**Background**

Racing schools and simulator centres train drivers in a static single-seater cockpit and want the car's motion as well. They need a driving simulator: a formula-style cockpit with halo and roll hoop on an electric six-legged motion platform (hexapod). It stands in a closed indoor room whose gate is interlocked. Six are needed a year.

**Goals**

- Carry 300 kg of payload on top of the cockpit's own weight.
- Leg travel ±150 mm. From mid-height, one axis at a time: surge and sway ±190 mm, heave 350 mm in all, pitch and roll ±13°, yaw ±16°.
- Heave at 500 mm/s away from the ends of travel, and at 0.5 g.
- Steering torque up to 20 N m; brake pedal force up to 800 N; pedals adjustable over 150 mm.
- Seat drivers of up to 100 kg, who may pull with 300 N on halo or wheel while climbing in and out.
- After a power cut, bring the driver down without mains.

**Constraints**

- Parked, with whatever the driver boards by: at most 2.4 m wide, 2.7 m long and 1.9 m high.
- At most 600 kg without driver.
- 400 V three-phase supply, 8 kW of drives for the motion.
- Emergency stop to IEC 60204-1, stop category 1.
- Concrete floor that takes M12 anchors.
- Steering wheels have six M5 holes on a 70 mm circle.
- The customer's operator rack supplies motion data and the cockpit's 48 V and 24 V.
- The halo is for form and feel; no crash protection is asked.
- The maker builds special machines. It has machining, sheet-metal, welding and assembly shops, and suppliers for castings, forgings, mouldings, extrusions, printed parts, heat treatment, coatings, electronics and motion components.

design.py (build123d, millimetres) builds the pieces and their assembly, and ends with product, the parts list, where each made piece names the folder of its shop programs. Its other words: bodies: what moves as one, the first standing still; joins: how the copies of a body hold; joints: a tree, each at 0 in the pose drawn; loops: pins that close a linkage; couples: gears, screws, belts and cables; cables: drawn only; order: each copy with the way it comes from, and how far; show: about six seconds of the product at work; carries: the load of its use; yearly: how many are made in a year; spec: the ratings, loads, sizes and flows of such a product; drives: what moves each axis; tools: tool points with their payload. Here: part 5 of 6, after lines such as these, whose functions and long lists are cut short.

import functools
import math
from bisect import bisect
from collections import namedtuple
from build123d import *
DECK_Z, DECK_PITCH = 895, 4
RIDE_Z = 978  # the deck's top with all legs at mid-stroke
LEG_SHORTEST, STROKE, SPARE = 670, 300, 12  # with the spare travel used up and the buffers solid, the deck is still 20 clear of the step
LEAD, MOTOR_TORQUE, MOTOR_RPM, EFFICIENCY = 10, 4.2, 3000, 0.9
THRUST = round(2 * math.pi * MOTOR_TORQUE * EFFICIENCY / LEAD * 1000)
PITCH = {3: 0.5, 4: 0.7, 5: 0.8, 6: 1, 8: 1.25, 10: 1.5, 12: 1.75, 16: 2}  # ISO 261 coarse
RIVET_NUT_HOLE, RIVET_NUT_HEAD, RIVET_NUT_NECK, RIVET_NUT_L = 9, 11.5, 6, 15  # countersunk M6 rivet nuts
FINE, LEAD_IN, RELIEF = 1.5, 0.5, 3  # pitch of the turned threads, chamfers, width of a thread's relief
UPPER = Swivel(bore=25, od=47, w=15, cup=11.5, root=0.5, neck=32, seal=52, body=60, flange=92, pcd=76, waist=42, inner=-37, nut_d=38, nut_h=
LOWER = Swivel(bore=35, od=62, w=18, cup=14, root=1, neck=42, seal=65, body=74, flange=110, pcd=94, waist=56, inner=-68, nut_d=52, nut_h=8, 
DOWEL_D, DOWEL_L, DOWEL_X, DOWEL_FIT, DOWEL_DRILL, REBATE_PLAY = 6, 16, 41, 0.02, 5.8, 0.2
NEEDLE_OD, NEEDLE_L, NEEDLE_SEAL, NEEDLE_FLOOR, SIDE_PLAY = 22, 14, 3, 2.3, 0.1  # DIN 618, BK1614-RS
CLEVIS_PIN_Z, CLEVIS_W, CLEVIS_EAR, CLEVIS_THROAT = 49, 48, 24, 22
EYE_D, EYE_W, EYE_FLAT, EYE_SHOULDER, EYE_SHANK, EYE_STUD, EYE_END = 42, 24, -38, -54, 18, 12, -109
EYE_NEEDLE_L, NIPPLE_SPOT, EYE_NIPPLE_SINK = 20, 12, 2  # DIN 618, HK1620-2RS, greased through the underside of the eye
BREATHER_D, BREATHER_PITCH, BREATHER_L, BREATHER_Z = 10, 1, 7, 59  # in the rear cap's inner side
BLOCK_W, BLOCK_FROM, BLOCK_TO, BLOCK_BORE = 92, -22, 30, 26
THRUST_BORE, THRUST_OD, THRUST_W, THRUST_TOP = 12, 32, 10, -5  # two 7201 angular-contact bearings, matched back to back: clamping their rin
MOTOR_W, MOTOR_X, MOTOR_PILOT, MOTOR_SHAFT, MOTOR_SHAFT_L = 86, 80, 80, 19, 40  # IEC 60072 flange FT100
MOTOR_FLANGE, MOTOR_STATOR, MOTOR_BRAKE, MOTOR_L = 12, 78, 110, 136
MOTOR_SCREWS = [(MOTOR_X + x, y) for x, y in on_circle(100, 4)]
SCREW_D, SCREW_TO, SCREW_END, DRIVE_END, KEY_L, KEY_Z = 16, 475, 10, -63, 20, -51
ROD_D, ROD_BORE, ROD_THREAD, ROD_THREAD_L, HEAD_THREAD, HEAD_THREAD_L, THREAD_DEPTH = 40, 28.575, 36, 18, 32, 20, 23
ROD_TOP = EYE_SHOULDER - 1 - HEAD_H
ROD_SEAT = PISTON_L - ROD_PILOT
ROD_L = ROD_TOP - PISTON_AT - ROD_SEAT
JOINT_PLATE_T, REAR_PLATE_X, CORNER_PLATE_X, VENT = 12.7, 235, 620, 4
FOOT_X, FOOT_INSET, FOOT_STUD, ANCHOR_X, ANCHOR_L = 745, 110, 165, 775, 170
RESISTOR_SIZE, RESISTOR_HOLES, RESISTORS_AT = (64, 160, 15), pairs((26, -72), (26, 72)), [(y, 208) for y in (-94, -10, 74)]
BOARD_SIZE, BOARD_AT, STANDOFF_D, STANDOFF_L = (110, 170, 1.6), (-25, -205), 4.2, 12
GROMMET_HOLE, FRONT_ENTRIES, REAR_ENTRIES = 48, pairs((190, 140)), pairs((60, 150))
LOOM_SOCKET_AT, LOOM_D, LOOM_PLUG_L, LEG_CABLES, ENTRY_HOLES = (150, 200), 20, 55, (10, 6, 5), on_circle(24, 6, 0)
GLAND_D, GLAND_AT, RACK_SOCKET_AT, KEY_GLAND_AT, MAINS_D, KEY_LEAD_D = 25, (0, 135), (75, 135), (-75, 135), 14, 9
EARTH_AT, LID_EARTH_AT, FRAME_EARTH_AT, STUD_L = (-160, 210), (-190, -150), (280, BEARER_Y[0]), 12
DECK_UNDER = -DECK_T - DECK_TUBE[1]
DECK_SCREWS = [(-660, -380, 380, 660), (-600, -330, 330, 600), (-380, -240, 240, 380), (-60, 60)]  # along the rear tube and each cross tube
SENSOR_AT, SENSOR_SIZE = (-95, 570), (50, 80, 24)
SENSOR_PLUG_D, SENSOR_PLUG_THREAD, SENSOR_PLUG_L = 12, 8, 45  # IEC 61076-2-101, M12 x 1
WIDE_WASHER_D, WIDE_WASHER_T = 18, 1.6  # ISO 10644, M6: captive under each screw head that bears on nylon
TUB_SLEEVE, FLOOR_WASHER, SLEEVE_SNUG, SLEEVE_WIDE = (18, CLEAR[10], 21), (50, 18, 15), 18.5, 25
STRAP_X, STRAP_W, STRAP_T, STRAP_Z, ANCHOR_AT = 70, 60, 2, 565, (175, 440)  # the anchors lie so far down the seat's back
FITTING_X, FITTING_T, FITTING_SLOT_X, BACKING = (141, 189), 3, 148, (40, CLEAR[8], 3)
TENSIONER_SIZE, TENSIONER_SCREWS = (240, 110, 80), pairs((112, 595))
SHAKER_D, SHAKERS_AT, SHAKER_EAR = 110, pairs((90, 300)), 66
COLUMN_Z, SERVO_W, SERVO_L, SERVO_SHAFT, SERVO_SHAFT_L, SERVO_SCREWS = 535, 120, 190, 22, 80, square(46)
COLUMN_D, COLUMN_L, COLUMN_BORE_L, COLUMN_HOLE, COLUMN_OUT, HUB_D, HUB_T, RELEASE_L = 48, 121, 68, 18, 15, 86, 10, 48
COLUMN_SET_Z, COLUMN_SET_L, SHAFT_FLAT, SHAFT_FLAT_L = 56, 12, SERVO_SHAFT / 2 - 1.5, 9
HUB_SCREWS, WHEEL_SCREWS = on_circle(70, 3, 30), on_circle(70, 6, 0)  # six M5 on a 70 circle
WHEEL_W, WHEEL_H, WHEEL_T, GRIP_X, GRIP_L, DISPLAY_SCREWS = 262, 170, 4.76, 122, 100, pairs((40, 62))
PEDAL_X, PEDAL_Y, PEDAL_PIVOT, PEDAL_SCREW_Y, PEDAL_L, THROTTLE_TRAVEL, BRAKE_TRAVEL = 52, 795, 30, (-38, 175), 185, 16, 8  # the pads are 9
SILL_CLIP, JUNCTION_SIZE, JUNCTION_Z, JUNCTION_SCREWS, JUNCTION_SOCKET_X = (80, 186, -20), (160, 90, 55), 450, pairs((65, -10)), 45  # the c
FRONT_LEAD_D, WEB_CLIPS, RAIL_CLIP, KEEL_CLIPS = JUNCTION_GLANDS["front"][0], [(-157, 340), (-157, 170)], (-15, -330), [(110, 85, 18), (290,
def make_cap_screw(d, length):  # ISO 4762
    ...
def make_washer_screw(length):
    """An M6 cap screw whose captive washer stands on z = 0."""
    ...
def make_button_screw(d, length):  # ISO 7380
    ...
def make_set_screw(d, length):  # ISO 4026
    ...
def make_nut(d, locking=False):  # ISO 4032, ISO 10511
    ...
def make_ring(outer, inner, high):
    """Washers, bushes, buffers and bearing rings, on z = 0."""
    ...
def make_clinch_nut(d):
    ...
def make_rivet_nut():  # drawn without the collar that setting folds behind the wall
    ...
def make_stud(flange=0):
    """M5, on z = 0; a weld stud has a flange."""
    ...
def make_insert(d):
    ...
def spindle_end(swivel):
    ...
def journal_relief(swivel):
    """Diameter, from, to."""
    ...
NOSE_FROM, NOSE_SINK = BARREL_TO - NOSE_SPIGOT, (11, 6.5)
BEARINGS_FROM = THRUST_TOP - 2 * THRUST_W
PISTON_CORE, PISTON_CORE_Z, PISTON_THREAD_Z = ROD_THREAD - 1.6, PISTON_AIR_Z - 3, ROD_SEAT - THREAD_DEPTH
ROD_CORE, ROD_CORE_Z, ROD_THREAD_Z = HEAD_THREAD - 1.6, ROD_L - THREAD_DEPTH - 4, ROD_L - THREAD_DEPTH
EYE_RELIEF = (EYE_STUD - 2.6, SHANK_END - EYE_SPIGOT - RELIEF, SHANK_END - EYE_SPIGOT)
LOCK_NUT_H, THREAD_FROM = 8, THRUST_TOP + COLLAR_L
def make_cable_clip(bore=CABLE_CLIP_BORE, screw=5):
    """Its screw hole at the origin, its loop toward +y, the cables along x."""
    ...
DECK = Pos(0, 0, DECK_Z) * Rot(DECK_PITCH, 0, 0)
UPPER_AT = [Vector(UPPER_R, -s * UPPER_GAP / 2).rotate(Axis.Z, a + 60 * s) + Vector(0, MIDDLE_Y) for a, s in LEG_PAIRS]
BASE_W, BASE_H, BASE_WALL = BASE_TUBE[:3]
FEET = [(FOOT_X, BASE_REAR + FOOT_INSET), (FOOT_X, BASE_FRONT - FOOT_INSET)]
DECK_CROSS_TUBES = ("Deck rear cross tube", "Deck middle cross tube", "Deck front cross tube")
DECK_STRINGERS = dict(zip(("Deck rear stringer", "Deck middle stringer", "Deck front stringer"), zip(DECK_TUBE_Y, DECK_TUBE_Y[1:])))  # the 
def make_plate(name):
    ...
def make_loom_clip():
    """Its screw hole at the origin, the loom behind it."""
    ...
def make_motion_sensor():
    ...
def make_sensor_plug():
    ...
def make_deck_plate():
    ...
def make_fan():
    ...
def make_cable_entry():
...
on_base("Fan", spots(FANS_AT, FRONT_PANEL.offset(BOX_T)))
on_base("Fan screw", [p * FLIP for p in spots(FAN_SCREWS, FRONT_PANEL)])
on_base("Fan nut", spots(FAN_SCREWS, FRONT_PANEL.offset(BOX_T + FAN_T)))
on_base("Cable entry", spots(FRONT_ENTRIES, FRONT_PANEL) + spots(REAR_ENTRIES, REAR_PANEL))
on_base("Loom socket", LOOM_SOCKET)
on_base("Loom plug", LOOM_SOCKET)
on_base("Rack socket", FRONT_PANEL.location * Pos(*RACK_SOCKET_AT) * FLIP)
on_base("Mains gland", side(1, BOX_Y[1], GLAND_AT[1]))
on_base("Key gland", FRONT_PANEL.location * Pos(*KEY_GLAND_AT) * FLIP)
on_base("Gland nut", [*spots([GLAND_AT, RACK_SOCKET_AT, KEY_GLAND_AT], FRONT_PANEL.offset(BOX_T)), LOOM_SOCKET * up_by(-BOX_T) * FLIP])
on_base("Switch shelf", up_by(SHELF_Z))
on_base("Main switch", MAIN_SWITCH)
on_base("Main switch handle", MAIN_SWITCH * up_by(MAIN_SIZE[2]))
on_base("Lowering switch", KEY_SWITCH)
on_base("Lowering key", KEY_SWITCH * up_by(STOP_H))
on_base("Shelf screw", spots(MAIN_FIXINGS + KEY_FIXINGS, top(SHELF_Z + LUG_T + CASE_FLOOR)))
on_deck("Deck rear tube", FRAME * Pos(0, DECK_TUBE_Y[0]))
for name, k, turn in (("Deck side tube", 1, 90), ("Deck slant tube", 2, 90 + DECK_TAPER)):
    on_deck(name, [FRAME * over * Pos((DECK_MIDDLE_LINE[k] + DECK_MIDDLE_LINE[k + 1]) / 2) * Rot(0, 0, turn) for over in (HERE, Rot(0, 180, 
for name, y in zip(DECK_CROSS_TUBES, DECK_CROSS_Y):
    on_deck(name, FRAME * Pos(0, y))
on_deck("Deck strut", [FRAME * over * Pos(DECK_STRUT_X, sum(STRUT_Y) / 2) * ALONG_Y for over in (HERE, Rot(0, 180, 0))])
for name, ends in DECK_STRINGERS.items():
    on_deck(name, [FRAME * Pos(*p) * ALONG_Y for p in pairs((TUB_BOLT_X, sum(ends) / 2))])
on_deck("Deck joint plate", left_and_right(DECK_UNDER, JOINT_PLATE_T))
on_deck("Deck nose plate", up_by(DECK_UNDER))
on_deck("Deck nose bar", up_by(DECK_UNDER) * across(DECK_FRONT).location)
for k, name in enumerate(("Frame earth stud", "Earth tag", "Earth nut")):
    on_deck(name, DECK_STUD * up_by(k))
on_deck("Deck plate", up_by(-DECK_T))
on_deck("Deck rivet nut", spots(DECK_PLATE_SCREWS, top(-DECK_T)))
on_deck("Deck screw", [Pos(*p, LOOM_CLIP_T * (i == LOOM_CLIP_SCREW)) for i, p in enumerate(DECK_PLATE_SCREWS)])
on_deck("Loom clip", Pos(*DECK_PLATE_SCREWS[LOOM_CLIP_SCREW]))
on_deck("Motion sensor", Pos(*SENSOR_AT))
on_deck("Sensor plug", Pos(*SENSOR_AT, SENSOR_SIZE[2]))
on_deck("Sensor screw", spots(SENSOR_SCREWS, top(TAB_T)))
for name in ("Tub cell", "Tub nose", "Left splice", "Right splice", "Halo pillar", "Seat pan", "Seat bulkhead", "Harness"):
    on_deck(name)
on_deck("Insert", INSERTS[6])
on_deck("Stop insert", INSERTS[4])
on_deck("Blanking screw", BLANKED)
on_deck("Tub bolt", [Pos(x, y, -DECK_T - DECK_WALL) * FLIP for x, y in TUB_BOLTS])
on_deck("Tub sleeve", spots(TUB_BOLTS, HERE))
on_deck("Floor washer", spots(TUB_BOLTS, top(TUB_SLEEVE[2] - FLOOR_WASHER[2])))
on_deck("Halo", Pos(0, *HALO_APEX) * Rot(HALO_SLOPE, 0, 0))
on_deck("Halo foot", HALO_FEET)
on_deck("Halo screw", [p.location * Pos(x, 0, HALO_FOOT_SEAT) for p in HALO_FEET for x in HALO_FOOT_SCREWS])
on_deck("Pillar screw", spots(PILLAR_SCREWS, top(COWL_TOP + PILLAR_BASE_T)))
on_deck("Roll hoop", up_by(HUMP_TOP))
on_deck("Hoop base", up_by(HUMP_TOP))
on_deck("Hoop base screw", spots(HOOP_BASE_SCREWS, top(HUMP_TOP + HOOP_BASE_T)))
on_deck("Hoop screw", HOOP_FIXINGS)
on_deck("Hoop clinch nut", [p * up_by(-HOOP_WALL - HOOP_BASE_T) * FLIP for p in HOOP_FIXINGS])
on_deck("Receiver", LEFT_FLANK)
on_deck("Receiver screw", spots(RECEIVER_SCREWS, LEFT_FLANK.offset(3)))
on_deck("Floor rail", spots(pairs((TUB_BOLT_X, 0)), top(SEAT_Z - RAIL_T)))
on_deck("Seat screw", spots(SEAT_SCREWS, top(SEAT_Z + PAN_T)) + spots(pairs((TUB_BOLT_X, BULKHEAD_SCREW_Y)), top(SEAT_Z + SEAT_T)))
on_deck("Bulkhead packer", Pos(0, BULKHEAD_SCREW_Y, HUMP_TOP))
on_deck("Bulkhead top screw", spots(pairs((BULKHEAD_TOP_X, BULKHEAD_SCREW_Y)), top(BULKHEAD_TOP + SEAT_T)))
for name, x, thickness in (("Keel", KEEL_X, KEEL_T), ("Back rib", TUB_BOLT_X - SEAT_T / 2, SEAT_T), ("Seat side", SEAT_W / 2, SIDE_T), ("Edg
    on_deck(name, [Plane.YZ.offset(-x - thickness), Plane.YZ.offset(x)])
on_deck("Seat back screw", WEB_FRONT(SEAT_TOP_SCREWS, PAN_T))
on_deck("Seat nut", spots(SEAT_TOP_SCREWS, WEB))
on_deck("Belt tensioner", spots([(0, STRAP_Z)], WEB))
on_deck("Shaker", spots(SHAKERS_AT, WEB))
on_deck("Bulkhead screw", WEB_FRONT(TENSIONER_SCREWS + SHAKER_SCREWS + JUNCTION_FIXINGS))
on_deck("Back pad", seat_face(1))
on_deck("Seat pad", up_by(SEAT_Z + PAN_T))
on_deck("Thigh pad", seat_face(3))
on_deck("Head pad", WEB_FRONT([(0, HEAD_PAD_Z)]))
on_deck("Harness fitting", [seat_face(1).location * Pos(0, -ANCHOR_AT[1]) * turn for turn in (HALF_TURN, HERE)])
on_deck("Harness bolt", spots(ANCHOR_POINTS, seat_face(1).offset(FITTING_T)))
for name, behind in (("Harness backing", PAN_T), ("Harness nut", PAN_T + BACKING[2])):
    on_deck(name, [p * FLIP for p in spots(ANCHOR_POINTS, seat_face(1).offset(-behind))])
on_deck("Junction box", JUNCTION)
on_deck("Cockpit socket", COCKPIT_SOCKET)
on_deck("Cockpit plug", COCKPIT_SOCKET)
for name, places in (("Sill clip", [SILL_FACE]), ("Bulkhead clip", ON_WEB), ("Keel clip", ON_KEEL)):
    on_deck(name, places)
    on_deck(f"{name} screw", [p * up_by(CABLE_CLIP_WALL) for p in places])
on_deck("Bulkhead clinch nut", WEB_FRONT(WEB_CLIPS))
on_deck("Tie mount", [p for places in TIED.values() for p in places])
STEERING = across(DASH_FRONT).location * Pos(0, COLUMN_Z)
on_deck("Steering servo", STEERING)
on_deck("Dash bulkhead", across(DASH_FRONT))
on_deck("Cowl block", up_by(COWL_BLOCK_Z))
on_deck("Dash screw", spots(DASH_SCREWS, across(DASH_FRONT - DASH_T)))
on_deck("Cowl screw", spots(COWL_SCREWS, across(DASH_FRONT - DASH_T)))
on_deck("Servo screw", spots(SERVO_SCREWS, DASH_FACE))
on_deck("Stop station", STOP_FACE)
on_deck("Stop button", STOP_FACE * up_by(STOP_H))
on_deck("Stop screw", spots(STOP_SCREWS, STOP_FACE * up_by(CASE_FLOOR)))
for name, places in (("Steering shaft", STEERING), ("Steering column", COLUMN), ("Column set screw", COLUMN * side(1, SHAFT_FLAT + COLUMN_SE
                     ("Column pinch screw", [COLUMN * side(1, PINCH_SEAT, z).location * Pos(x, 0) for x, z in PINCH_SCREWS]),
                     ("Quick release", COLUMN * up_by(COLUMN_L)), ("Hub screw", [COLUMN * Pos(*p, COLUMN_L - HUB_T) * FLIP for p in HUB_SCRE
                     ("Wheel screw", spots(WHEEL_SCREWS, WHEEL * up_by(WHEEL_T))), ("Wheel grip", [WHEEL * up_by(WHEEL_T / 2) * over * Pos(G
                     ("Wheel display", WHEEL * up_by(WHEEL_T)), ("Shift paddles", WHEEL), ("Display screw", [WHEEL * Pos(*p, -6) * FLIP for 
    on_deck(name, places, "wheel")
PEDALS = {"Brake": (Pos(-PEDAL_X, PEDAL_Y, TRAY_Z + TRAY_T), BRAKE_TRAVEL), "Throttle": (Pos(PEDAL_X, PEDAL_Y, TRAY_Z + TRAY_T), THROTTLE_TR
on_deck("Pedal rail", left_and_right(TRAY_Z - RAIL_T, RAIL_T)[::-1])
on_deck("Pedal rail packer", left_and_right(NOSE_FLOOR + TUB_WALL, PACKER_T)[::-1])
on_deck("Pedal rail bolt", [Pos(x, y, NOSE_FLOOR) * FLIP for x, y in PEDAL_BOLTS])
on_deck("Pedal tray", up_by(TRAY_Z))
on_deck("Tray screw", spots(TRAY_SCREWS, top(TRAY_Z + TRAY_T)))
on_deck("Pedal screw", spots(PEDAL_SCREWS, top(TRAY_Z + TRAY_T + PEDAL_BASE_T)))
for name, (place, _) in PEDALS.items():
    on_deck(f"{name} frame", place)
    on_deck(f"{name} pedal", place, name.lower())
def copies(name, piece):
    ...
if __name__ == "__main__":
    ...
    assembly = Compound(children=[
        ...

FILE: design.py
        *copies("Interface board", make_interface_board()),  # Interface board
        *copies("Board standoff", make_ring(STANDOFF_D, 3, STANDOFF_L)),  # Board standoff
        *copies("Board screw", make_cap_screw(3, 6)),  # Board screw
        *copies("Earth stud", make_stud()),  # Earth stud
        *copies("Frame earth stud", make_stud(8)),  # Frame earth stud
        *copies("Earth nut", make_nut(5)),  # Earth nut
        *copies("Earth tag", make_ring(10, 5.3, 1)),  # Earth tag
        *copies("Fan", make_fan()),  # Fan
        *copies("Fan screw", make_button_screw(4, 35)),  # Fan screw
        *copies("Fan nut", make_nut(4, True)),  # Fan nut
        *copies("Cable entry", make_cable_entry()),  # Cable entry
        *copies("Rack socket", make_panel_socket()),  # Rack socket
        *copies("Loom socket", make_panel_socket()),  # Loom socket
        *copies("Loom plug", make_loom_plug()),  # Loom plug
        *copies("Mains gland", make_gland(MAINS_D)),  # Mains gland
        *copies("Key gland", make_gland(KEY_LEAD_D)),  # Key gland
        *copies("Gland nut", make_gland_nut()),  # Gland nut
        *copies("Switch shelf", make_plate("Switch shelf")),  # Switch shelf
        *copies("Main switch", make_main_switch()),  # Main switch
        *copies("Main switch handle", make_switch_handle()),  # Main switch handle
        *copies("Lowering switch", make_stop_station()),  # Lowering switch
        *copies("Lowering key", make_lowering_key()),  # Lowering key
        *copies("Shelf screw", make_cap_screw(4, 12)),  # Shelf screw
        *copies("Deck plate", make_deck_plate()),  # Deck plate
        *copies("Deck rivet nut", make_rivet_nut()),  # Deck rivet nut
        *copies("Deck screw", make_button_screw(6, 20)),  # Deck screw
        *copies("Loom clip", make_loom_clip()),  # Loom clip
        *copies("Motion sensor", make_motion_sensor()),  # Motion sensor
        *copies("Sensor plug", make_sensor_plug()),  # Sensor plug
        *copies("Sensor screw", make_button_screw(5, 8)),  # Sensor screw
        *copies("Tub cell", make_tub_cell()),  # Tub cell
        *copies("Tub nose", make_tub_nose()),  # Tub nose
        *copies("Left splice", make_splice(-1)),  # Left splice
        *copies("Right splice", make_splice(1)),  # Right splice
        *copies("Insert", make_insert(6)),  # Insert
        *copies("Stop insert", make_insert(4)),  # Stop insert
        *copies("Blanking screw", make_button_screw(6, 8)),  # Blanking screw
        *copies("Tub bolt", make_cap_screw(10, 45)),  # Tub bolt
        *copies("Tub sleeve", make_ring(*TUB_SLEEVE)),  # Tub sleeve
        *copies("Floor washer", make_ring(*FLOOR_WASHER)),  # Floor washer
        *copies("Halo", make_halo()),  # Halo
        *copies("Halo foot", make_halo_foot()),  # Halo foot
        *copies("Halo pillar", make_halo_pillar()),  # Halo pillar
        *copies("Halo screw", make_washer_screw(20)),  # Halo screw
        *copies("Pillar screw", make_washer_screw(30)),  # Pillar screw
        *copies("Roll hoop", make_roll_hoop()),  # Roll hoop
        *copies("Hoop base", make_hoop_base()),  # Hoop base
        *copies("Hoop base screw", make_button_screw(6, 10)),  # Hoop base screw
        *copies("Hoop clinch nut", make_clinch_nut(4)),  # Hoop clinch nut
        *copies("Hoop screw", make_button_screw(4, 10)),  # Hoop screw
        *copies("Receiver", make_receiver()),  # Receiver
        *copies("Receiver screw", make_button_screw(6, 10)),  # Receiver screw
        *copies("Floor rail", make_plate("Floor rail")),  # Floor rail
        *copies("Keel", make_keel()),  # Keel
        *copies("Seat pan", make_seat_pan()),  # Seat pan
        *copies("Seat bulkhead", make_seat_bulkhead()),  # Seat bulkhead
        *copies("Bulkhead packer", make_plate("Bulkhead packer")),  # Bulkhead packer
        *copies("Bulkhead top screw", make_washer_screw(16)),  # Bulkhead top screw
        *copies("Back rib", make_plate("Back rib")),  # Back rib
        *copies("Seat side", make_plate("Seat side")),  # Seat side
        *copies("Edge trim", make_edge_trim()),  # Edge trim
        *copies("Seat screw", make_button_screw(6, 16)),  # Seat screw
        *copies("Seat back screw", make_button_screw(6, 16)),  # Seat back screw
        *copies("Seat nut", make_nut(6)),  # Seat nut
        *copies("Belt tensioner", make_tensioner()),  # Belt tensioner
        *copies("Shaker", make_shaker()),  # Shaker
        *copies("Junction box", make_junction_box()),  # Junction box
        *copies("Bulkhead screw", make_button_screw(6, 12)),  # Bulkhead screw
        *copies("Cockpit socket", make_panel_socket()),  # Cockpit socket
        *copies("Cockpit plug", make_loom_plug()),  # Cockpit plug
        *copies("Sill clip", make_cable_clip(LOOM_D, 6)),  # Sill clip
        *copies("Sill clip screw", make_button_screw(6, 10)),  # Sill clip screw
        *copies("Bulkhead clip", make_cable_clip(FRONT_LEAD_D)),  # Bulkhead clip
        *copies("Bulkhead clip screw", make_button_screw(5, 8)),  # Bulkhead clip screw
        *copies("Bulkhead clinch nut", make_clinch_nut(5)),  # Bulkhead clinch nut
        *copies("Keel clip", make_cable_clip(FRONT_LEAD_D)),  # Keel clip
        *copies("Keel clip screw", make_button_screw(5, 12)),  # Keel clip screw
        *copies("Tie mount", make_tie_mount()),  # Tie mount
        *copies("Back pad", make_plate("Back pad")),  # Back pad
        *copies("Seat pad", make_plate("Seat pad")),  # Seat pad
        *copies("Side pad", make_plate("Side pad")),  # Side pad
        *copies("Thigh pad", make_plate("Thigh pad")),  # Thigh pad
        *copies("Head pad", make_plate("Head pad")),  # Head pad
        *copies("Harness", make_harness()),  # Harness
        *copies("Harness fitting", make_harness_fitting()),  # Harness fitting
        *copies("Harness bolt", make_button_screw(8, 20)),  # Harness bolt
        *copies("Harness backing", make_ring(*BACKING)),  # Harness backing
        *copies("Harness nut", make_nut(8)),  # Harness nut
        *copies("Steering servo", make_steering_servo()),  # Steering servo
        *copies("Steering shaft", make_steering_shaft()),  # Steering shaft
        *copies("Dash bulkhead", make_dash_bulkhead()),  # Dash bulkhead
        *copies("Cowl block", make_cowl_block()),  # Cowl block
        *copies("Dash screw", make_cap_screw(6, 16)),  # Dash screw
        *copies("Cowl screw", make_washer_screw(20)),  # Cowl screw
        *copies("Servo screw", make_cap_screw(8, 20)),  # Servo screw
        *copies("Stop station", make_stop_station()),  # Stop station
        *copies("Stop button", make_stop_button()),  # Stop button
        *copies("Stop screw", make_cap_screw(4, 12)),  # Stop screw
        *copies("Steering column", make_steering_column()),  # Steering column
        *copies("Column set screw", make_set_screw(8, COLUMN_SET_L)),  # Column set screw
        *copies("Column pinch screw", make_cap_screw(6, 20)),  # Column pinch screw
        *copies("Quick release", make_quick_release()),  # Quick release
        *copies("Hub screw", make_cap_screw(5, 16)),  # Hub screw
        *copies("Wheel plate", make_wheel_plate()),  # Wheel plate
        *copies("Wheel screw", make_button_screw(5, 12)),  # Wheel screw
        *copies("Wheel grip", make_wheel_grip()),  # Wheel grip
        *copies("Wheel display", make_wheel_display()),  # Wheel display
        *copies("Shift paddles", make_shift_paddles()),  # Shift paddles
        *copies("Display screw", make_cap_screw(4, 16)),  # Display screw
        *copies("Pedal rail", make_plate("Pedal rail")),  # Pedal rail
        *copies("Pedal rail packer", make_plate("Pedal rail packer")),  # Pedal rail packer
        *copies("Pedal rail bolt", make_washer_screw(20)),  # Pedal rail bolt
        *copies("Pedal tray", make_plate("Pedal tray")),  # Pedal tray
        *copies("Tray screw", make_button_screw(6, 25)),  # Tray screw
        *copies("Pedal screw", make_button_screw(6, 16)),  # Pedal screw
        *copies("Brake frame", make_pedal_frame(BRAKE_TRAVEL)),  # Brake frame
        *copies("Brake pedal", make_pedal_lever()),  # Brake pedal
        *copies("Throttle frame", make_pedal_frame(THROTTLE_TRAVEL)),  # Throttle frame
        *copies("Throttle pedal", make_pedal_lever()),  # Throttle pedal
    ])


# ================================================================ the product
ALU, ALU_SHEET, MILD, BEARING_STEEL = "aluminium 6061-T6", "aluminium 5052-H32", "mild steel S235", "bearing steel 100Cr6"
BLACK, OLIVE, CARBON, GLOSS = "#161618 paint", "#2d2c24 paint", "#38383b paint", "#222327 paint"
TAPER, LARGE_TAPER = "taper roller bearing 32005, 25 x 47 x 15", "taper roller bearing 32007, 35 x 62 x 18"
B7201 = "angular contact ball bearing 7201 2RS, sealed, 12 x 32 x 10, matched back to back (DB) with light preload"
BK1614, HK1620 = "drawn-cup needle roller bearing BK 1614 RS, sealed, with closed end", "drawn-cup needle roller bearing HK 1620 2RS, sealed, with grease hole"
SERVO = "AC servo motor 400 V 1.33 kW, 4.2 N m, 3000 rpm, with 24 V 10 N m brake and absolute encoder"
BALL_SCREW = "ball screw and nut 16 x 10, C7, thread 465 long, 10.8 kN, greased through a groove in its body"
STEERING_SERVO = "direct-drive steering servo motor 48 V, 10 N m, 25 N m peak, with encoder, driver and safe torque off"
STROKE_SENSOR = "inductive stroke sensor 24 V, 350 mm, 4 to 20 mA, with its scale rod"
SCREW_PULLEY, MOTOR_PULLEY = (f"timing pulley HTD 5M, 36 teeth, 25 mm belt, with its steel taper bush 1108, bore {d} with keyway" for d in (SCREW_END, MOTOR_SHAFT))
HARNESS = "four-point racing harness with bolt-in end fittings"
MAIN_BREAKER = "enclosed main switch and circuit breaker, 3-pole 400 V 20 A, IP65, with padlockable rotary handle and two glands"
LOWERING = "key switch in a box, spring return, two normally open contacts, 24 V 2 A"
FRONT_CLIP = "rubber-lined cable clamp for a bundle of 14, band 12, hole M5"
PANEL_SOCKET = "keyed circular panel socket M25: 48 V 10 A, 24 V 10 A, audio, data and stop loop"


def made(folder, material, finish, *threads):
    return {"folder": folder, "material": material, "finish": finish, **({"threads": list(threads)} if threads else {})}


def standard(name):
    return {"bought": name}


def bought(name, material, finish, grams, *threads, **more):
    return {"bought": name, "material": material, "finish": finish, "grams": grams, **({"threads": list(threads)} if threads else {}), **more}


def outer(d, pitch, z0, z1, at=(0, 0)):
    return {"male": True, "d": d, "pitch": pitch, "from": [*at, z0], "to": [*at, z1]}


def inner(*thread):
    return {**outer(*thread), "male": False}


def spindle_thread(swivel):
    return outer(swivel.bore, FINE, spindle_end(swivel), journal_relief(swivel)[1])


def grease_nipple(finish="zinc steel"):
    return bought("funnel grease nipple M6, DIN 3405 A", "steel", finish, 2, outer(6, 1, -5, 0))


def washer_screw(length, grams):
    return bought(f"socket cap screw M6 x {length} with captive washer 18 x 1.6, ISO 10644", "steel", "blackened steel", grams, outer(6, 1, WIDE_WASHER_T - length, 0))


PIECES = {
    "Base end rail": made("base_end_rail", MILD, BLACK),
    "Base right rail": made("base_right_rail", MILD, BLACK),
    "Base left rail": made("base_left_rail", MILD, BLACK),
    "Base cross tube": made("base_cross_tube", MILD, BLACK),
    "Base stringer": made("base_stringer", MILD, BLACK),
    "Base stub": made("base_stub", MILD, BLACK),
    "Box bearer": made("box_bearer", MILD, BLACK),
    "Step leg": made("step_leg", MILD, BLACK),
    "Step long apron": made("step_long_apron", MILD, BLACK),
    "Step short apron": made("step_short_apron", MILD, BLACK),
    "Step long rail": made("step_long_rail", MILD, BLACK),
    "Step short rail": made("step_short_rail", MILD, BLACK),
    "Step post": made("step_post", MILD, BLACK),
    "Deck rear tube": made("deck_rear_tube", MILD, BLACK),
    "Deck side tube": made("deck_side_tube", MILD, BLACK),
    "Deck slant tube": made("deck_slant_tube", MILD, BLACK),
    "Deck strut": made("deck_strut", MILD, BLACK),
    "Deck rear cross tube": made("deck_rear_cross_tube", MILD, BLACK),
    "Deck middle cross tube": made("deck_middle_cross_tube", MILD, BLACK),
    "Deck front cross tube": made("deck_front_cross_tube", MILD, BLACK),
    "Deck rear stringer": made("deck_rear_stringer", MILD, BLACK),
    "Deck middle stringer": made("deck_middle_stringer", MILD, BLACK),
    "Deck front stringer": made("deck_front_stringer", MILD, BLACK),
    "Rear joint plate": made("rear_joint_plate", MILD, BLACK),
    "Front joint plate": made("front_joint_plate", MILD, BLACK, inner(16, 2, 0, JOINT_PLATE_T, FEET[1])),
    "Corner plate": made("corner_plate", MILD, BLACK, inner(16, 2, 0, JOINT_PLATE_T, FEET[0])),
    "Floor plate": made("floor_plate", MILD, BLACK, inner(16, 2, 0, JOINT_PLATE_T, (ANCHOR_X, BASE_W / 2))),
    "Step lug": made("step_lug", MILD, BLACK),
    "Deck joint plate": made("deck_joint_plate", MILD, BLACK),
    "Deck nose plate": made("deck_nose_plate", MILD, BLACK),
    "Deck nose bar": made("deck_nose_bar", MILD, BLACK),
    "Corner bolt": standard("ISO4017 M8x100"),
    "Corner nut": standard("ISO4032 M8"),
    "Lug bolt": standard("ISO4017 M8x90"),
    "Lug nut": standard("ISO4032 M8"),
    "Bolt sleeve": bought("steel spacer sleeve 12.7 x 9 x 73", "steel", "zinc steel", 36),
    "Levelling foot": bought("levelling foot M16 x 150, base 60, 800 kg", "steel", "zinc steel", 380, outer(16, 2, 16, FOOT_STUD - 14)),
    "Anchor stud": standard(f"ROD M16x{ANCHOR_L}"),
    "Anchor shims": bought("slotted machine shims 50 x 50 for M16, from a set of 0.1 to 3", "stainless steel 304", "bright steel", 35),
    "Anchor sleeve": bought("steel spacer sleeve 24 x 17.5 x 73", "steel", "zinc steel", 121),
    "Anchor washer": standard("ISO7089 M16"),
    "Anchor nut": standard("ISO7040 M16"),
    "Foot nut": standard("ISO4032 M16"),
    "Step plug": bought("square tube plug 31.75", "PP", "black plastic", 9),
    "Step tread": bought("steel chequer plate 3 mm, cut to 274 x 1380", MILD, "#333336 paint", 9200),
    "Swivel housing": made("swivel_housing", "steel C45", "blackened steel"),
    "Housing screw": standard("ISO4762 M8x20"),
    "Taper bearing cup": bought(TAPER, BEARING_STEEL, "ground steel", 36),
    "Taper bearing cone": bought(TAPER, BEARING_STEEL, "ground steel", 74),
    "Swivel nut": bought("bearing lock nut KM5, M25 x 1.5, self-locking", "steel", "blackened steel", 25, inner(UPPER.bore, FINE, 0, UPPER.nut_h)),
    "Swivel seal": bought("rotary shaft seal 32 x 52 x 7, type A, nbr", "rubber NBR", "black rubber", 20),
    "Swivel end cover": bought("rubber-coated bore end cover 47 x 7, nbr", "rubber NBR", "black rubber", 14),
    "Swivel nipple": grease_nipple(),
    "Yoke housing": made("yoke_housing", "steel C45", "blackened steel"),
    "Yoke bolt": standard("ISO4017 M8x20"),
    "Yoke bearing cup": bought(LARGE_TAPER, BEARING_STEEL, "ground steel", 72),
    "Yoke bearing cone": bought(LARGE_TAPER, BEARING_STEEL, "ground steel", 150),
    "Yoke nut": bought("bearing lock nut KM7, M35 x 1.5, self-locking", "steel", "blackened steel", 55, inner(LOWER.bore, FINE, 0, LOWER.nut_h)),
    "Yoke seal": bought("rotary shaft seal 42 x 65 x 7, type A, nbr", "rubber NBR", "black rubber", 28),
    "Yoke end cover": bought("rubber-coated bore end cover 62 x 7, nbr", "rubber NBR", "black rubber", 24),
    "Yoke nipple": grease_nipple(),
    "Yoke spindle": made("yoke_spindle", "alloy steel 42CrMo4", "blackened steel", spindle_thread(LOWER)),
    "Yoke foot": made("yoke_foot", ALU, OLIVE),
    "Spindle screw": standard("ISO4762 M8x20"),
    "Yoke cheek": made("yoke_cheek", ALU, OLIVE),
    "Cheek dowel": standard(f"ISO2338 {DOWEL_D}x{DOWEL_L}"),
    "Cheek screw": standard("ISO4762 M10x25"),
    "Trunnion pin": made("trunnion_pin", "case-hardening steel 16MnCr5", "blackened steel"),
    "Pin screw": standard("ISO4762 M5x16"),
    "Trunnion nipple": grease_nipple("blackened steel"),
    "Trunnion bearing cup": bought(BK1614, BEARING_STEEL, "bright steel", 10),
    "Trunnion needles": bought(BK1614, BEARING_STEEL, "bright steel", 6),
    "Trunnion washer": bought("thrust washer 16 x 30 x 1.5, bronze and PTFE", "bronze", "bronze", 6),
    "Trunnion block": made("trunnion_block", ALU, OLIVE),
    "Rear cap": made("rear_cap", ALU, "aluminium"),
    "Barrel": made("barrel", "aluminium 6063-T6", "aluminium"),
    "Nose cap": made("nose_cap", ALU, "aluminium"),
    "Motor plate": made("motor_plate", ALU, OLIVE),
    "Thrust bearing outer": bought(B7201, BEARING_STEEL, "ground steel", 17),
    "Thrust bearing inner": bought(B7201, BEARING_STEEL, "ground steel", 19),
    "Bearing shim": bought("bearing shim 26 x 31.9, from a set of 0.3 to 0.8", "spring steel", "bright steel", 1),
    "Screw collar": bought("hardened and ground spacer collar 12 x 20 x 15", BEARING_STEEL, "ground steel", 23),
    "Screw seal": bought("rotary shaft seal 20 x 35 x 7, type A, nbr", "rubber NBR", "black rubber", 10),
    "Rear buffer": bought("polyurethane buffer 18 x 28 x 30", "TPU", "#d08a20 rubber", 13),
    "Nose buffer": bought("polyurethane buffer 41 x 49 x 22", "TPU", "#d08a20 rubber", 15),
    "Rod bush": bought("wrapped composite bush 40 x 44 x 25", "bronze", "bronze", 50),
    "Rod wiper": bought("rod wiper 40 x 48 x 7, metal-cased", "rubber NBR", "black rubber", 10),
    "Tie screw": standard("ISO4762 M6x120"),
    "Nose screw": standard("ISO4762 M6x30"),
    "Grease plug": standard("ISO7380 M6x6"),
    "Breather": bought("sintered breather plug M10 x 1", "brass", "nickel", 7, outer(BREATHER_D, BREATHER_PITCH, -BREATHER_L, 0)),
    "Limit switch": bought("magnetic limit switch 24 V, normally closed", "PA6", "black plastic", 12),
    "Switch screw": standard("ISO4762 M3x12"),
    "Stroke sensor": bought(STROKE_SENSOR, "aluminium", "#6d6a68 paint", 90),
    "Scale rod": bought(STROKE_SENSOR, "stainless steel 304", "#303032 paint", 80, inner(4, 0.7, -9, 0)),
    "Stroke sensor screw": standard("ISO4762 M4x10"),
    "Scale rod screw": standard("ISO4762 M4x16"),
    "Sensor bracket": made("sensor_bracket", "PA12", "black plastic"),
    "Bracket screw": standard("ISO4762 M4x25"),
    "Bracket nut": standard("ISO10511 M4"),
    "Cable clip": bought("rubber-lined cable clamp for a bundle of 17, band 12, hole M5", "steel", "blackened steel", 9),
    "Cable clip screw": standard("ISO7380 M5x8"),
    "Servo motor": bought(SERVO, "aluminium", "#151517 paint", 3500, *[inner(6, 1, 0, MOTOR_FLANGE, (x - MOTOR_X, y)) for x, y in MOTOR_SCREWS]),
    "Motor shaft": bought(SERVO, "steel", "bright steel", 1000),
    "Motor screw": standard("ISO4762 M6x16"),
    "Motor plug": bought("keyed angled plug of a motor lead, IP67", "PA6-GF30", "#8c8c90 plastic", 25),
    "Belt": bought("timing belt HTD 5M, 25 wide, endless, 340 long, 68 teeth", "rubber", "black rubber", 32, flexible=True),
    "Belt cover": made("belt_cover", "PA12", "#2b2b24 plastic"),
    "Cover screw": standard("ISO4762 M4x40"),
    "Ball screw": bought(BALL_SCREW, BEARING_STEEL, "bright steel", 760, outer(THRUST_BORE, 1, BEARINGS_FROM - LOCK_NUT_H - 1, BEARINGS_FROM + 1)),
    "Ball nut": bought(BALL_SCREW, BEARING_STEEL, "grey steel", 241),
    "Screw lock nut": bought("precision lock nut M12 x 1, self-locking", "steel", "blackened steel", 15, inner(THRUST_BORE, 1, 0, LOCK_NUT_H)),
    "Screw steady": made("screw_steady", "acetal (POM)", "white plastic"),
    "Steady circlip": bought("external circlip DIN 471 10 x 1", "spring steel", "blackened steel", 0.4, flexible=True),
    "Screw pulley": bought(SCREW_PULLEY, "aluminium 6061", "aluminium", 105),
    "Motor pulley": bought(MOTOR_PULLEY, "aluminium 6061", "aluminium", 105),
    "Screw taper bush": bought(SCREW_PULLEY, "steel C45", "blackened steel", 160),
    "Motor taper bush": bought(MOTOR_PULLEY, "steel C45", "blackened steel", 125),
    "Screw key": bought("parallel key DIN 6885 A 3 x 3 x 20", "steel C45", "bright steel", 1.5),
    "Motor key": bought("parallel key DIN 6885 A 6 x 6 x 20", "steel C45", "bright steel", 6),
    "Nut screw": standard("ISO4762 M5x20"),
    "Piston": made("piston", ALU, "aluminium", inner(ROD_THREAD, FINE, PISTON_THREAD_Z, ROD_SEAT)),
    "Piston nipple": grease_nipple(),
    "Guide band": bought("split piston guide strip 25 x 1.5, for a bore of 52", "PTFE", "#6b4a2b plastic", 12, flexible=True),
    "Guide key": made("guide_key", "acetal (POM)", "white plastic"),
    "Switch magnet": standard("MAGNET 6x3"),
    "Rod": made("rod", "steel C45", "chrome", outer(ROD_THREAD, FINE, -ROD_THREAD_L, -RELIEF), inner(HEAD_THREAD, FINE, ROD_THREAD_Z, ROD_L)),
    "Rod head": made("rod_head", "steel C45", "zinc steel", outer(HEAD_THREAD, FINE, -HEAD_THREAD_L, -RELIEF)),
    "Spin bush": bought("flanged composite bush 18 x 20 x 12, flange 26", "bronze", "tin-plated steel", 7),
    "Rod eye": made("rod_eye", "alloy steel 42CrMo4", "blackened steel", outer(EYE_STUD, PITCH[EYE_STUD], EYE_END, EYE_RELIEF[1])),
    "Eye shim": bought("shim ring 12 x 18, DIN 988, from a set of 0.1 to 0.6", "spring steel", "bright steel", 0.5),
    "Eye washer": made("eye_washer", "steel C45", "blackened steel"),
    "Eye nut": standard("ISO7040 M12"),
    "Eye bearing cup": bought(HK1620, BEARING_STEEL, "bright steel", 11),
    "Eye needles": bought(HK1620, BEARING_STEEL, "bright steel", 9),
    "Eye nipple": grease_nipple("blackened steel"),
    "Clevis": made("clevis", "alloy steel 42CrMo4", "blackened steel", spindle_thread(UPPER)),
    "Clevis washer": bought("thrust washer 16 x 30 x 1.5, bronze and PTFE", "bronze", "bronze", 6),
    "Clevis pin": made("clevis_pin", "case-hardening steel 16MnCr5", "ground steel"),
    "Pin circlip": bought("external circlip DIN 471 16 x 1", "spring steel", "blackened steel", 0.8, flexible=True),
    "Box tray": made("box_tray", MILD, BLACK),
    "Box front": made("box_front", MILD, BLACK),
    "Box rear": made("box_rear", MILD, BLACK),
    "Box lid": made("box_lid", MILD, BLACK),
    "Lid screw": standard("ISO7380 M5x8"),
    "Box screw": standard("ISO7380 M6x16"),
    "Box rivet nut": bought("blind rivet nut M6, countersunk head, sheet 1.5-4, steel", "steel", "zinc steel", 3.5, inner(6, 1, -RIVET_NUT_L, -RIVET_NUT_NECK)),
    "Box clinch nut": standard("CLINCH M5"),
    "Unit screw": standard("ISO7380 M5x6"),
    "Servo drive": bought("servo drive 400 V 1.5 kW, 4.7 A, 14 A peak, with safe torque off, dynamic brake, rescue running on 48 V, brake output, limit and analogue inputs", "aluminium", "#55585c plastic", 1600),
    "Power supply": bought("enclosed power supply, 400 V to 24 V 350 W, 14.6 A", "aluminium", "aluminium", 800),
    "Mains filter": bought("three-phase mains filter 400 V 20 A", "steel", "zinc steel", 900),
    "Braking resistor": bought("flat braking resistor 220 ohm 120 W with thermal cut-out", "aluminium", "aluminium", 330, *[inner(5, 0.8, 0, 10, p) for p in RESISTOR_HOLES]),
    "Resistor screw": standard("ISO7380 M5x10"),
    "Top-hat rail": bought("top-hat rail 35 x 7.5, IEC 60715, 430 long", "steel", "zinc steel", 150),
    "Side rail": bought("top-hat rail 35 x 7.5, IEC 60715, 200 long", "steel", "zinc steel", 70),
    "Terminals": bought("five rail terminal blocks 400 V 32 A, with earth", "PA6 V0", "#8a8d90 plastic", 90),
    "Battery module": bought("uninterruptible supply 24 V 20 A for a top-hat rail: LiFePO4 battery 2.5 Ah with protection and thermistor, charger and fuse", "PA6 V0", "#e4e4e0 plastic", 1100),
    "Park converter": bought("isolated converter 24 V to 48 V 300 W for a top-hat rail, with enable input and 1200 V blocking diode", "aluminium", "aluminium", 500),
    "Contactor": bought("contactor 3-pole 400 V 25 A, coil 24 V", "PA6 V0", "#3c3f44 plastic", 400),
    "Safety relay": bought("two-channel safety relay 24 V with instant and 0.5 s delayed contacts", "PA6 V0", "#e8c410 plastic", 330),
    "Controller": bought("six-axis motion controller 24 V, Ethernet and drive bus", "PA6 V0", "#2f3b4a plastic", 450),
    "Tensioner contactor": bought("safety contactor, two poles in series, 24 V DC 16 A, coil 24 V", "PA6 V0", "#3c3f44 plastic", 280),
    "Fuse terminals": bought("five fuse terminals 24 V with fuses of 5, 4, 2, 2 and 1 A", "PA6 V0", "#8a8d90 plastic", 90),
    "Supply fuses": bought("two-pole fuse holder 400 V with two 4 A fuses", "PA6 V0", "#e4e4e0 plastic", 130),
    "Interface board": made("interface_board", "FR4", "green plastic"),
    "Board standoff": standard(f"STANDOFF M3x{STANDOFF_L}"),
    "Board screw": standard("ISO4762 M3x6"),
    "Earth stud": standard(f"STUD M5x{STUD_L}"),
    "Frame earth stud": bought("weld stud M5 x 12 with flange", "steel", "zinc steel", 2, outer(5, 0.8, 1, STUD_L)),
    "Earth nut": standard("ISO4032 M5"),
    "Earth tag": bought("toothed ring terminal M5 for 4 mm2", "copper", "tin-plated steel", 0.5),
    "Fan": bought("axial fan 120 x 120 x 25, 24 V 4 W", "PBT-GF30", "black plastic", 150),
    "Fan screw": standard("ISO7380 M4x35"),
    "Fan nut": standard("ISO10511 M4"),
    "Cable entry": bought("split cable entry grommet with strain relief for six cables, hole 48", "rubber", "black rubber", 18),
    "Rack socket": bought(PANEL_SOCKET, "brass", "nickel", 60, outer(GLAND_D, FINE, -10, 0)),
    "Loom socket": bought(PANEL_SOCKET + ", second coding", "brass", "nickel", 60, outer(GLAND_D, FINE, -10, 0)),
    "Loom plug": bought("keyed circular plug with latch and strain relief for a loom of 20", "PA6-GF30", "black plastic", 70),
    "Mains gland": bought("cable gland M25 x 1.5, cable 13 to 18 mm", "PA6", "black plastic", 20, outer(GLAND_D, FINE, -10, 0)),
    "Key gland": bought("cable gland M25 x 1.5, cable 9 to 16 mm", "PA6", "black plastic", 22, outer(GLAND_D, FINE, -10, 0)),
    "Gland nut": bought("hex lock nut M25x1.5, 30 across flats", "brass", "nickel", 8, inner(GLAND_D, FINE, 0, 3.5)),
    "Switch shelf": made("switch_shelf", MILD, BLACK),
    "Main switch": bought(MAIN_BREAKER, "PC", "#55585c plastic", 800),
    "Main switch handle": bought(MAIN_BREAKER, "PC", "#c81414 plastic", 50),
    "Lowering switch": bought(LOWERING, "PC", "#55585c plastic", 140),
    "Lowering key": bought(LOWERING, "brass", "nickel", 60),
    "Shelf screw": standard("ISO4762 M4x12"),
    "Deck plate": made("deck_plate", ALU, "#2e2d2e paint"),
    "Deck rivet nut": bought("blind rivet nut M6, countersunk head, sheet 1.5-4, steel", "steel", "zinc steel", 3.5, inner(6, 1, -RIVET_NUT_L, -RIVET_NUT_NECK)),
    "Deck screw": standard("ISO7380 M6x20"),
    "Loom clip": bought("rubber-lined conduit clamp for 20 mm", "steel", "blackened steel", 20),
    "Motion sensor": bought("six-axis inertial sensor 24 V", "aluminium", "#202022 paint", 150, outer(SENSOR_PLUG_D, 1, SENSOR_SIZE[2], SENSOR_SIZE[2] + SENSOR_PLUG_THREAD)),
    "Sensor plug": bought("moulded M12 plug of a sensor lead", "PA6", "black plastic", 10, inner(SENSOR_PLUG_D, 1, 0, SENSOR_PLUG_THREAD + 2)),
    "Sensor screw": standard("ISO7380 M5x8"),
    "Tub cell": made("tub_cell", "PA6", CARBON),
    "Tub nose": made("tub_nose", "PA6", CARBON),
    "Left splice": made("left_splice", "PA12", "black plastic"),
    "Right splice": made("right_splice", "PA12", "black plastic"),
    "Insert": standard("INSERT M6x8"),
    "Stop insert": standard("INSERT M4x8"),
    "Blanking screw": standard("ISO7380 M6x8"),
    "Tub bolt": standard("ISO4762 M10x45"),
    "Tub sleeve": bought("steel compression sleeve 18 x 11 x 21", "steel", "zinc steel", 26),
    "Floor washer": bought("rubber washer 50 x 18 x 15, nbr, 50 Shore A", "rubber NBR", "black rubber", 31),
    "Halo": made("halo", MILD, GLOSS),
    "Halo foot": made("halo_foot", "PA12", GLOSS),
    "Halo pillar": made("halo_pillar", "PA12", GLOSS),
    "Halo screw": washer_screw(20, 9.5),
    "Pillar screw": washer_screw(30, 11.5),
    "Roll hoop": made("roll_hoop", "PA12", GLOSS),
    "Hoop base": made("hoop_base", MILD, BLACK),
    "Hoop base screw": standard("ISO7380 M6x10"),
    "Hoop clinch nut": standard("CLINCH M4"),
    "Hoop screw": standard("ISO7380 M4x10"),
    "Receiver": bought("wireless receiver 24 V with two aerials", "ABS", "#242527 plastic", 220),
    "Receiver screw": standard("ISO7380 M6x10"),
    "Floor rail": made("floor_rail", ALU, "aluminium"),
    "Keel": made("keel", ALU, "aluminium"),
    "Seat pan": made("seat_pan", ALU_SHEET, BLACK),
    "Seat bulkhead": made("seat_bulkhead", ALU_SHEET, CARBON),
    "Bulkhead packer": made("bulkhead_packer", ALU_SHEET, CARBON),
    "Bulkhead top screw": washer_screw(16, 8.5),
    "Back rib": made("back_rib", ALU_SHEET, BLACK),
    "Seat side": made("seat_side", ALU_SHEET, BLACK),
    "Edge trim": bought("rubber edge trim for a panel of 6.4, cut to 600", "rubber", "black rubber", 45),
    "Seat screw": standard("ISO7380 M6x16"),
    "Seat back screw": standard("ISO7380 M6x16"),
    "Seat nut": standard("ISO4032 M6"),
    "Belt tensioner": bought("twin harness tensioner 24 V 200 W", "aluminium", "#1b1b1d paint", 4500, *[inner(6, 1, 0, 14, (x, z - STRAP_Z)) for x, z in TENSIONER_SCREWS]),
    "Shaker": bought("vibration transducer 4 ohm 50 W", "aluminium", "#1b1b1d paint", 1400, *[inner(6, 1, 0, 12, (0, y)) for y in (-SHAKER_EAR, SHAKER_EAR)]),
    "Junction box": bought("junction box 160 x 90 x 55 with terminal blocks and six cable glands, 48 V 10 A", "PC", "#202022 plastic", 450,
                           inner(GLAND_D, FINE, JUNCTION_SIZE[2] - 14, JUNCTION_SIZE[2], (JUNCTION_SOCKET_X, 0)), *[inner(6, 1, 0, 12, p) for p in JUNCTION_SCREWS]),
    "Bulkhead screw": standard("ISO7380 M6x12"),
    "Cockpit socket": bought(PANEL_SOCKET + ", second coding, with pins", "brass", "nickel", 60, outer(GLAND_D, FINE, -10, 0)),
    "Cockpit plug": bought("keyed circular plug with latch and strain relief for a loom of 20, with sleeves", "PA6-GF30", "black plastic", 70),
    "Sill clip": bought("rubber-lined cable clamp for a bundle of 20, band 12, hole M6", "steel", "blackened steel", 11),
    "Sill clip screw": standard("ISO7380 M6x10"),
    "Bulkhead clip": bought(FRONT_CLIP, "steel", "blackened steel", 8),
    "Bulkhead clip screw": standard("ISO7380 M5x8"),
    "Bulkhead clinch nut": standard("CLINCH M5"),
    "Keel clip": bought(FRONT_CLIP, "steel", "blackened steel", 8),
    "Keel clip screw": standard("ISO7380 M5x12"),
    "Tie mount": bought("cable tie on a bonded mount 20 x 20", "PA6", "black plastic", 1.5),
    "Back pad": made("back_pad", "foam", "black rubber"),
    "Seat pad": made("seat_pad", "foam", "black rubber"),
    "Side pad": made("side_pad", "foam", "black rubber"),
    "Thigh pad": made("thigh_pad", "foam", "black rubber"),
    "Head pad": made("head_pad", "foam", "black rubber"),
    "Harness": bought(HARNESS, "fabric", "#8c1616 fabric", 1100, flexible=True),
    "Harness fitting": bought(HARNESS, "steel", "zinc steel", 55),
    "Harness bolt": standard("ISO7380 M8x20"),
    "Harness backing": bought("backing washer 40 x 9 x 3", "steel", "zinc steel", 28),
    "Harness nut": standard("ISO4032 M8"),
    "Steering servo": bought(STEERING_SERVO, "aluminium", "#151517 paint", 7500, *[inner(8, 1.25, -18, 0, p) for p in SERVO_SCREWS]),
    "Steering shaft": bought(STEERING_SERVO, "steel", "bright steel", 2300),
    "Dash bulkhead": made("dash_bulkhead", ALU, CARBON),
    "Cowl block": made("cowl_block", ALU, "aluminium"),
    "Dash screw": standard("ISO4762 M6x16"),
    "Cowl screw": washer_screw(20, 9.5),
    "Servo screw": standard("ISO4762 M8x20"),
    "Stop station": bought("emergency stop button in a yellow box, two normally closed contacts, 24 V", "PC", "#e8c410 plastic", 140),
    "Stop button": bought("emergency stop button in a yellow box, two normally closed contacts, 24 V", "PC", "#c81414 plastic", 30),
    "Stop screw": standard("ISO4762 M4x12"),
    "Steering column": made("steering_column", "steel C45", "blackened steel"),
    "Column set screw": standard(f"ISO4026 M8x{COLUMN_SET_L}"),
    "Column pinch screw": standard("ISO4762 M6x20"),
    "Quick release": bought("steering wheel quick release, 70 mm pattern", "aluminium", "#c8921e paint", 420, *[inner(5, 0.8, 0, 10, p) for p in HUB_SCREWS], *[inner(5, 0.8, RELEASE_L - 10, RELEASE_L, p) for p in WHEEL_SCREWS]),
    "Hub screw": standard("ISO4762 M5x16"),
    "Wheel plate": made("wheel_plate", ALU, BLACK),
    "Wheel screw": standard("ISO7380 M5x12"),
    "Wheel grip": made("wheel_grip", "PA12", "black plastic"),
    "Wheel display": bought("wireless wheel display with four buttons", "ABS", "#202022 plastic", 140, *[inner(4, 0.7, 0, 10, p) for p in DISPLAY_SCREWS]),
    "Shift paddles": bought("pair of magnetic shift paddles", "aluminium", "#303032 paint", 110),
    "Display screw": standard("ISO4762 M4x16"),
    "Pedal rail": made("pedal_rail", ALU, "aluminium"),
    "Pedal rail packer": made("pedal_rail_packer", ALU_SHEET, "aluminium"),
    "Pedal rail bolt": washer_screw(20, 9.5),
    "Pedal tray": made("pedal_tray", ALU, BLACK),
    "Tray screw": standard("ISO7380 M6x25"),
    "Pedal screw": standard("ISO7380 M6x16"),
    "Brake frame": bought("brake pedal unit with elastomer spring and 3 kN load cell", "steel", "#202022 paint", 1200),
    "Brake pedal": bought("brake pedal unit with elastomer spring and 3 kN load cell", "aluminium", "aluminium", 330),
    "Throttle frame": bought("throttle pedal unit with return spring and angle sensor", "steel", "#202022 paint", 1200),
    "Throttle pedal": bought("throttle pedal unit with return spring and angle sensor", "aluminium", "aluminium", 330),
}

def every(*names):
    return [f"{name}-{i}" for name in names for i in range(1, len(AT[name]) + 1)]


def of(name, k):
    """The copies that belong to leg k."""
    n = len(AT[name]) // len(LEGS)
    return [f"{name}-{i}" for i in range(n * (k - 1) + 1, n * k + 1)]


def point(place, *p):
    return list((place * Pos(*p)).position)


def way(place, *v):
    return list(Vector(point(place, *v)) - place.position)


def place_of(copy):
    name, _, i = copy.rpartition("-")
    return AT[name][int(i) - 1]


BODIES = {"base": []}
for name, bodies in BODY.items():
    for i, body in enumerate(bodies, 1):
        BODIES.setdefault(body, []).append(f"{name}-{i}")

# ---------------------------------------------------------------- joints: leg 1 carries the deck, and the other five close loops with it at their upper pins
# The six strokes give surge -216 to +312, sway +-238, heave 393 in all, pitch +-15, roll +-16 and yaw +-19.
# The passive hinges have no stops: the strokes bound them, the lower swivels to +-51 and the legs to 18 to 74 above level. They stand here without ranges
# Each upper pin of legs 2 to 6 is one pin, given as a loop at both ends of its needle bearing
JOINTS, LOOPS, COUPLES, DRIVES = [], [], [], []


def hinge(name, on, moves, place, axis, at=(0, 0, 0), **more):
    JOINTS.append({"name": name, "type": "hinge", "on": on, "moves": moves, "at": point(place, *at), "axis": way(place, *axis), **more})


X, Y, Z = (1, 0, 0), (0, 1, 0), (0, 0, 1)
BACK_X, BACK_Y, DOWN = (-1, 0, 0), (0, -1, 0), (0, 0, -1)
for k, leg in enumerate(LEGS, 1):
    hinge(f"lower swivel {k}", "base", f"yoke {k}", leg["yoke"], Z)
    hinge(f"trunnion {k}", f"yoke {k}", f"barrel {k}", leg["barrel"], Y)
    JOINTS.append({"name": f"leg {k}", "type": "slide", "on": f"barrel {k}", "moves": f"rod {k}", "at": point(leg["barrel"], 0, 0, NOSE_FROM), "axis": way(leg["barrel"], *Z),
                   "range": [round(LEG_SHORTEST + s - leg["length"], 1) for s in (0, STROKE)]})
    hinge(f"screw {k}", f"barrel {k}", f"screw {k}", leg["barrel"], Z, (0, 0, THRUST_TOP - THRUST_W))
    hinge(f"motor {k}", f"barrel {k}", f"rotor {k}", leg["barrel"], Z, (MOTOR_X, 0, BLOCK_FROM))
    hinge(f"rod swivel {k}", f"rod {k}", f"eye {k}", leg["rod"], Z, (0, 0, ROD_TOP))
    if k == 1:
        hinge("upper pin 1", "eye 1", "clevis 1", leg["eye"], Y)
        hinge("upper swivel 1", "clevis 1", "deck", leg["clevis"], Z)
    else:
        hinge(f"upper swivel {k}", "deck", f"clevis {k}", leg["clevis"], Z)
        LOOPS += [{"between": [f"eye {k}", f"clevis {k}"], "at": point(leg["eye"], 0, end * (EYE_NEEDLE_L / 2 - NEEDLE_SEAL - 1), 0), "axis": way(leg["eye"], *Y)} for end in (-1, 1)]
    COUPLES += [{"follows": f"screw {k}", "drive": f"leg {k}", "ratio": -360 / LEAD, "between": [f"Ball screw-{k}", f"Ball nut-{k}"], "unit": True},
                {"follows": f"motor {k}", "drive": f"screw {k}", "between": [f"Motor pulley-{k}", f"Screw pulley-{k}"], "belt": f"Belt-{k}"}]
    DRIVES.append({"joint": f"leg {k}", "by": [f"Servo motor-{k}", f"Motor shaft-{k}"], "rated": THRUST, "peak": 3 * THRUST, "speed": MOTOR_RPM * LEAD / 60, "brake": True})
hinge("steering", "deck", "wheel", DECK * STEERING, Z, range=[-180, 180])
DRIVES.append({"joint": "steering", "by": ["Steering servo-1", "Steering shaft-1"], "rated": 10, "peak": 25, "speed": 1000})
for name, (place, travel) in PEDALS.items():
    hinge(name.lower(), "deck", name.lower(), DECK * place, BACK_X, (0, 0, PEDAL_PIVOT), range=[0, travel], holds_by=[f"{name} frame-1", f"{name} pedal-1"])  # it keeps no setting: the unit's spring returns it to its stop
# The stop button, the main switch's handle, the lowering key, the shift paddles, the quick release, the fans and the tensioner's drums move inside their units and have no joints here


def pose(surge=0, sway=0, heave=0, roll=0, pitch=0, yaw=0, **controls):
    """The six leg travels that put the deck there."""
    deck = Pos(sway, surge, RIDE_Z + heave) * Rot(0, 0, yaw) * Rot(pitch, roll, 0)
    lengths = [((deck * Pos(u.X, u.Y, DECK_UNDER - CLEVIS_PIN_Z)).position - leg["barrel"].position).length for u, leg in zip(UPPER_AT, LEGS)]
    return {**{f"leg {k}": round(length - leg["length"], 1) for k, length, leg in zip(SIX, lengths, LEGS)}, "steering": 0, "throttle": 0, "brake": 0, **controls}


SHOW = [{"move": move, "seconds": 1.2} for move in (
    pose(surge=80, pitch=10, throttle=THROTTLE_TRAVEL),
    pose(surge=-40, sway=-30, heave=-20, pitch=-5, roll=5, yaw=5, brake=BRAKE_TRAVEL, steering=100),
    pose(sway=30, heave=70, pitch=2, roll=-5, yaw=-5, steering=-100, throttle=8),
    pose(heave=-160, throttle=THROTTLE_TRAVEL),
    pose(heave=DECK_Z - RIDE_Z, pitch=DECK_PITCH))]

# ---------------------------------------------------------------- joins
JOINS = []


def join(how, firsts, seconds):
    """Pairs two lists of copies; a single copy goes with each of the other list."""
    firsts, seconds = ([c] if isinstance(c, str) else c for c in (firsts, seconds))
    n = max(len(firsts), len(seconds))
    JOINS.extend([a, b, how] for a, b in zip(firsts * (n // len(firsts)), seconds * (n // len(seconds))))


# Every thread on a leg, a swivel or the deck that has no lock nut is set with thread-locking compound; the rod's two and the anchor studs get a strong grade.
# MAG fillet and butt welds; TIG on the seat and the keels
for rail in every("Base right rail", "Base left rail"):
    join("weld", rail, every("Base end rail", "Base cross tube"))
for stringer, stub, rail, plate in zip(every("Base stringer"), every("Base stub"), every("Base left rail", "Base right rail"), every("Front joint plate")[::-1]):
    join("weld", stringer, ["Base cross tube-1", "Base end rail-2", stub, *every("Box bearer")])
    join("weld", stub, rail)
    join("weld", plate, [stringer, stub, rail])
join("weld", "Rear joint plate-1", ["Base end rail-1", "Base cross tube-1"])
join("weld", "Switch shelf-1", "Base end rail-2")
for i, step_leg in enumerate(every("Step leg")):
    join("weld", step_leg, [f"Step long apron-{i // 2 + 1}", f"Step long rail-{i // 2 + 1}", f"Step short apron-{i % 2 + 1}", f"Step short rail-{i % 2 + 1}"])
join("weld", every("Step post") * 2, every("Step long apron", "Step long rail"))
join("weld", "Step short rail-3", every("Step long rail"))
join("weld", "Step tread-1", every("Step long apron"))
join("weld", "Step long rail-2", every("Step lug"))
join("press", every("Step plug"), every("Step leg"))  # their ribs are not drawn
join("crimp", every("Box rivet nut"), [bearer for bearer in every("Box bearer") for _ in (-1, 1)])
join("weld", every("Frame earth stud"), [*every("Box bearer"), "Deck slant tube-2"])
for i in (1, 2):
    join("weld", f"Deck side tube-{i}", ["Deck rear tube-1", f"Deck slant tube-{i}"])
    join("weld", f"Deck slant tube-{i}", every(*DECK_CROSS_TUBES, "Deck nose bar", "Deck nose plate"))
    join("weld", f"Deck strut-{i}", every("Deck rear tube", "Deck rear cross tube"))
    join("weld", f"Deck joint plate-{i}", [f"Deck strut-{i}", f"Deck side tube-{i}", "Deck rear tube-1", "Deck rear cross tube-1"])
join("weld", "Deck nose plate-1", "Deck front cross tube-1")
for name, rear, front in zip(DECK_STRINGERS, ("Deck rear tube", *DECK_CROSS_TUBES), DECK_CROSS_TUBES):
    for stringer in every(name):
        join("weld", stringer, every(rear, front))
join("crimp", every("Deck rivet nut"), [tube for tube, xs in zip(every("Deck rear tube", *DECK_CROSS_TUBES), DECK_SCREWS) for _ in xs])
join("weld", "Box tray-1", every("Box front", "Box rear"))
join("press", every("Box clinch nut", "Board standoff"), "Box tray-1")
join("press", every("Earth stud"), every("Box rear", "Box lid"))
join("snap", every("Cable entry"), ["Box front-1"] * len(FRONT_ENTRIES) + ["Box rear-1"] * len(REAR_ENTRIES))
join("press", every("Loom plug", "Cockpit plug"), every("Loom socket", "Cockpit socket"))  # each is pushed in and held by its own latch
for k in SIX:
    for housing, cup, _, seal, _, cover, *_ in CARTRIDGES.values():
        join("press", of(cup, k) + of(seal, k) + of(cover, k), f"{housing}-{k}")
    for how, name, other in (("press", "Trunnion bearing cup", "Trunnion block"), ("press", "Eye bearing cup", "Rod eye"), ("press", "Rod bush", "Nose cap"), ("press", "Rod wiper", "Nose cap"),
                             ("press", "Spin bush", "Rod head"), ("press", "Screw key", "Ball screw"), ("press", "Motor key", "Motor shaft"), ("press", "Screw seal", "Trunnion block"),
                             ("press", "Screw taper bush", "Ball screw"), ("press", "Motor taper bush", "Motor shaft"),  # their screws draw the tapers into a press fit
                             ("clamp", "Sensor bracket", "Rod head"), ("glue", "Trunnion washer", "Trunnion block"), ("glue", "Clevis washer", "Rod eye"),
                             ("glue", "Rear buffer", "Rear cap"), ("glue", "Nose buffer", "Nose cap"), ("glue", "Switch magnet", "Piston"), ("press", "Guide key", "Piston"),
                             ("press", "Cheek dowel", "Yoke foot"), ("snap", "Pin circlip", "Clevis pin"), ("snap", "Steady circlip", "Ball screw")):
        join(how, of(name, k), f"{other}-{k}")
    join("press", of("Motor plug", k), f"Servo motor-{k}")  # each is pushed in and held by its own latch
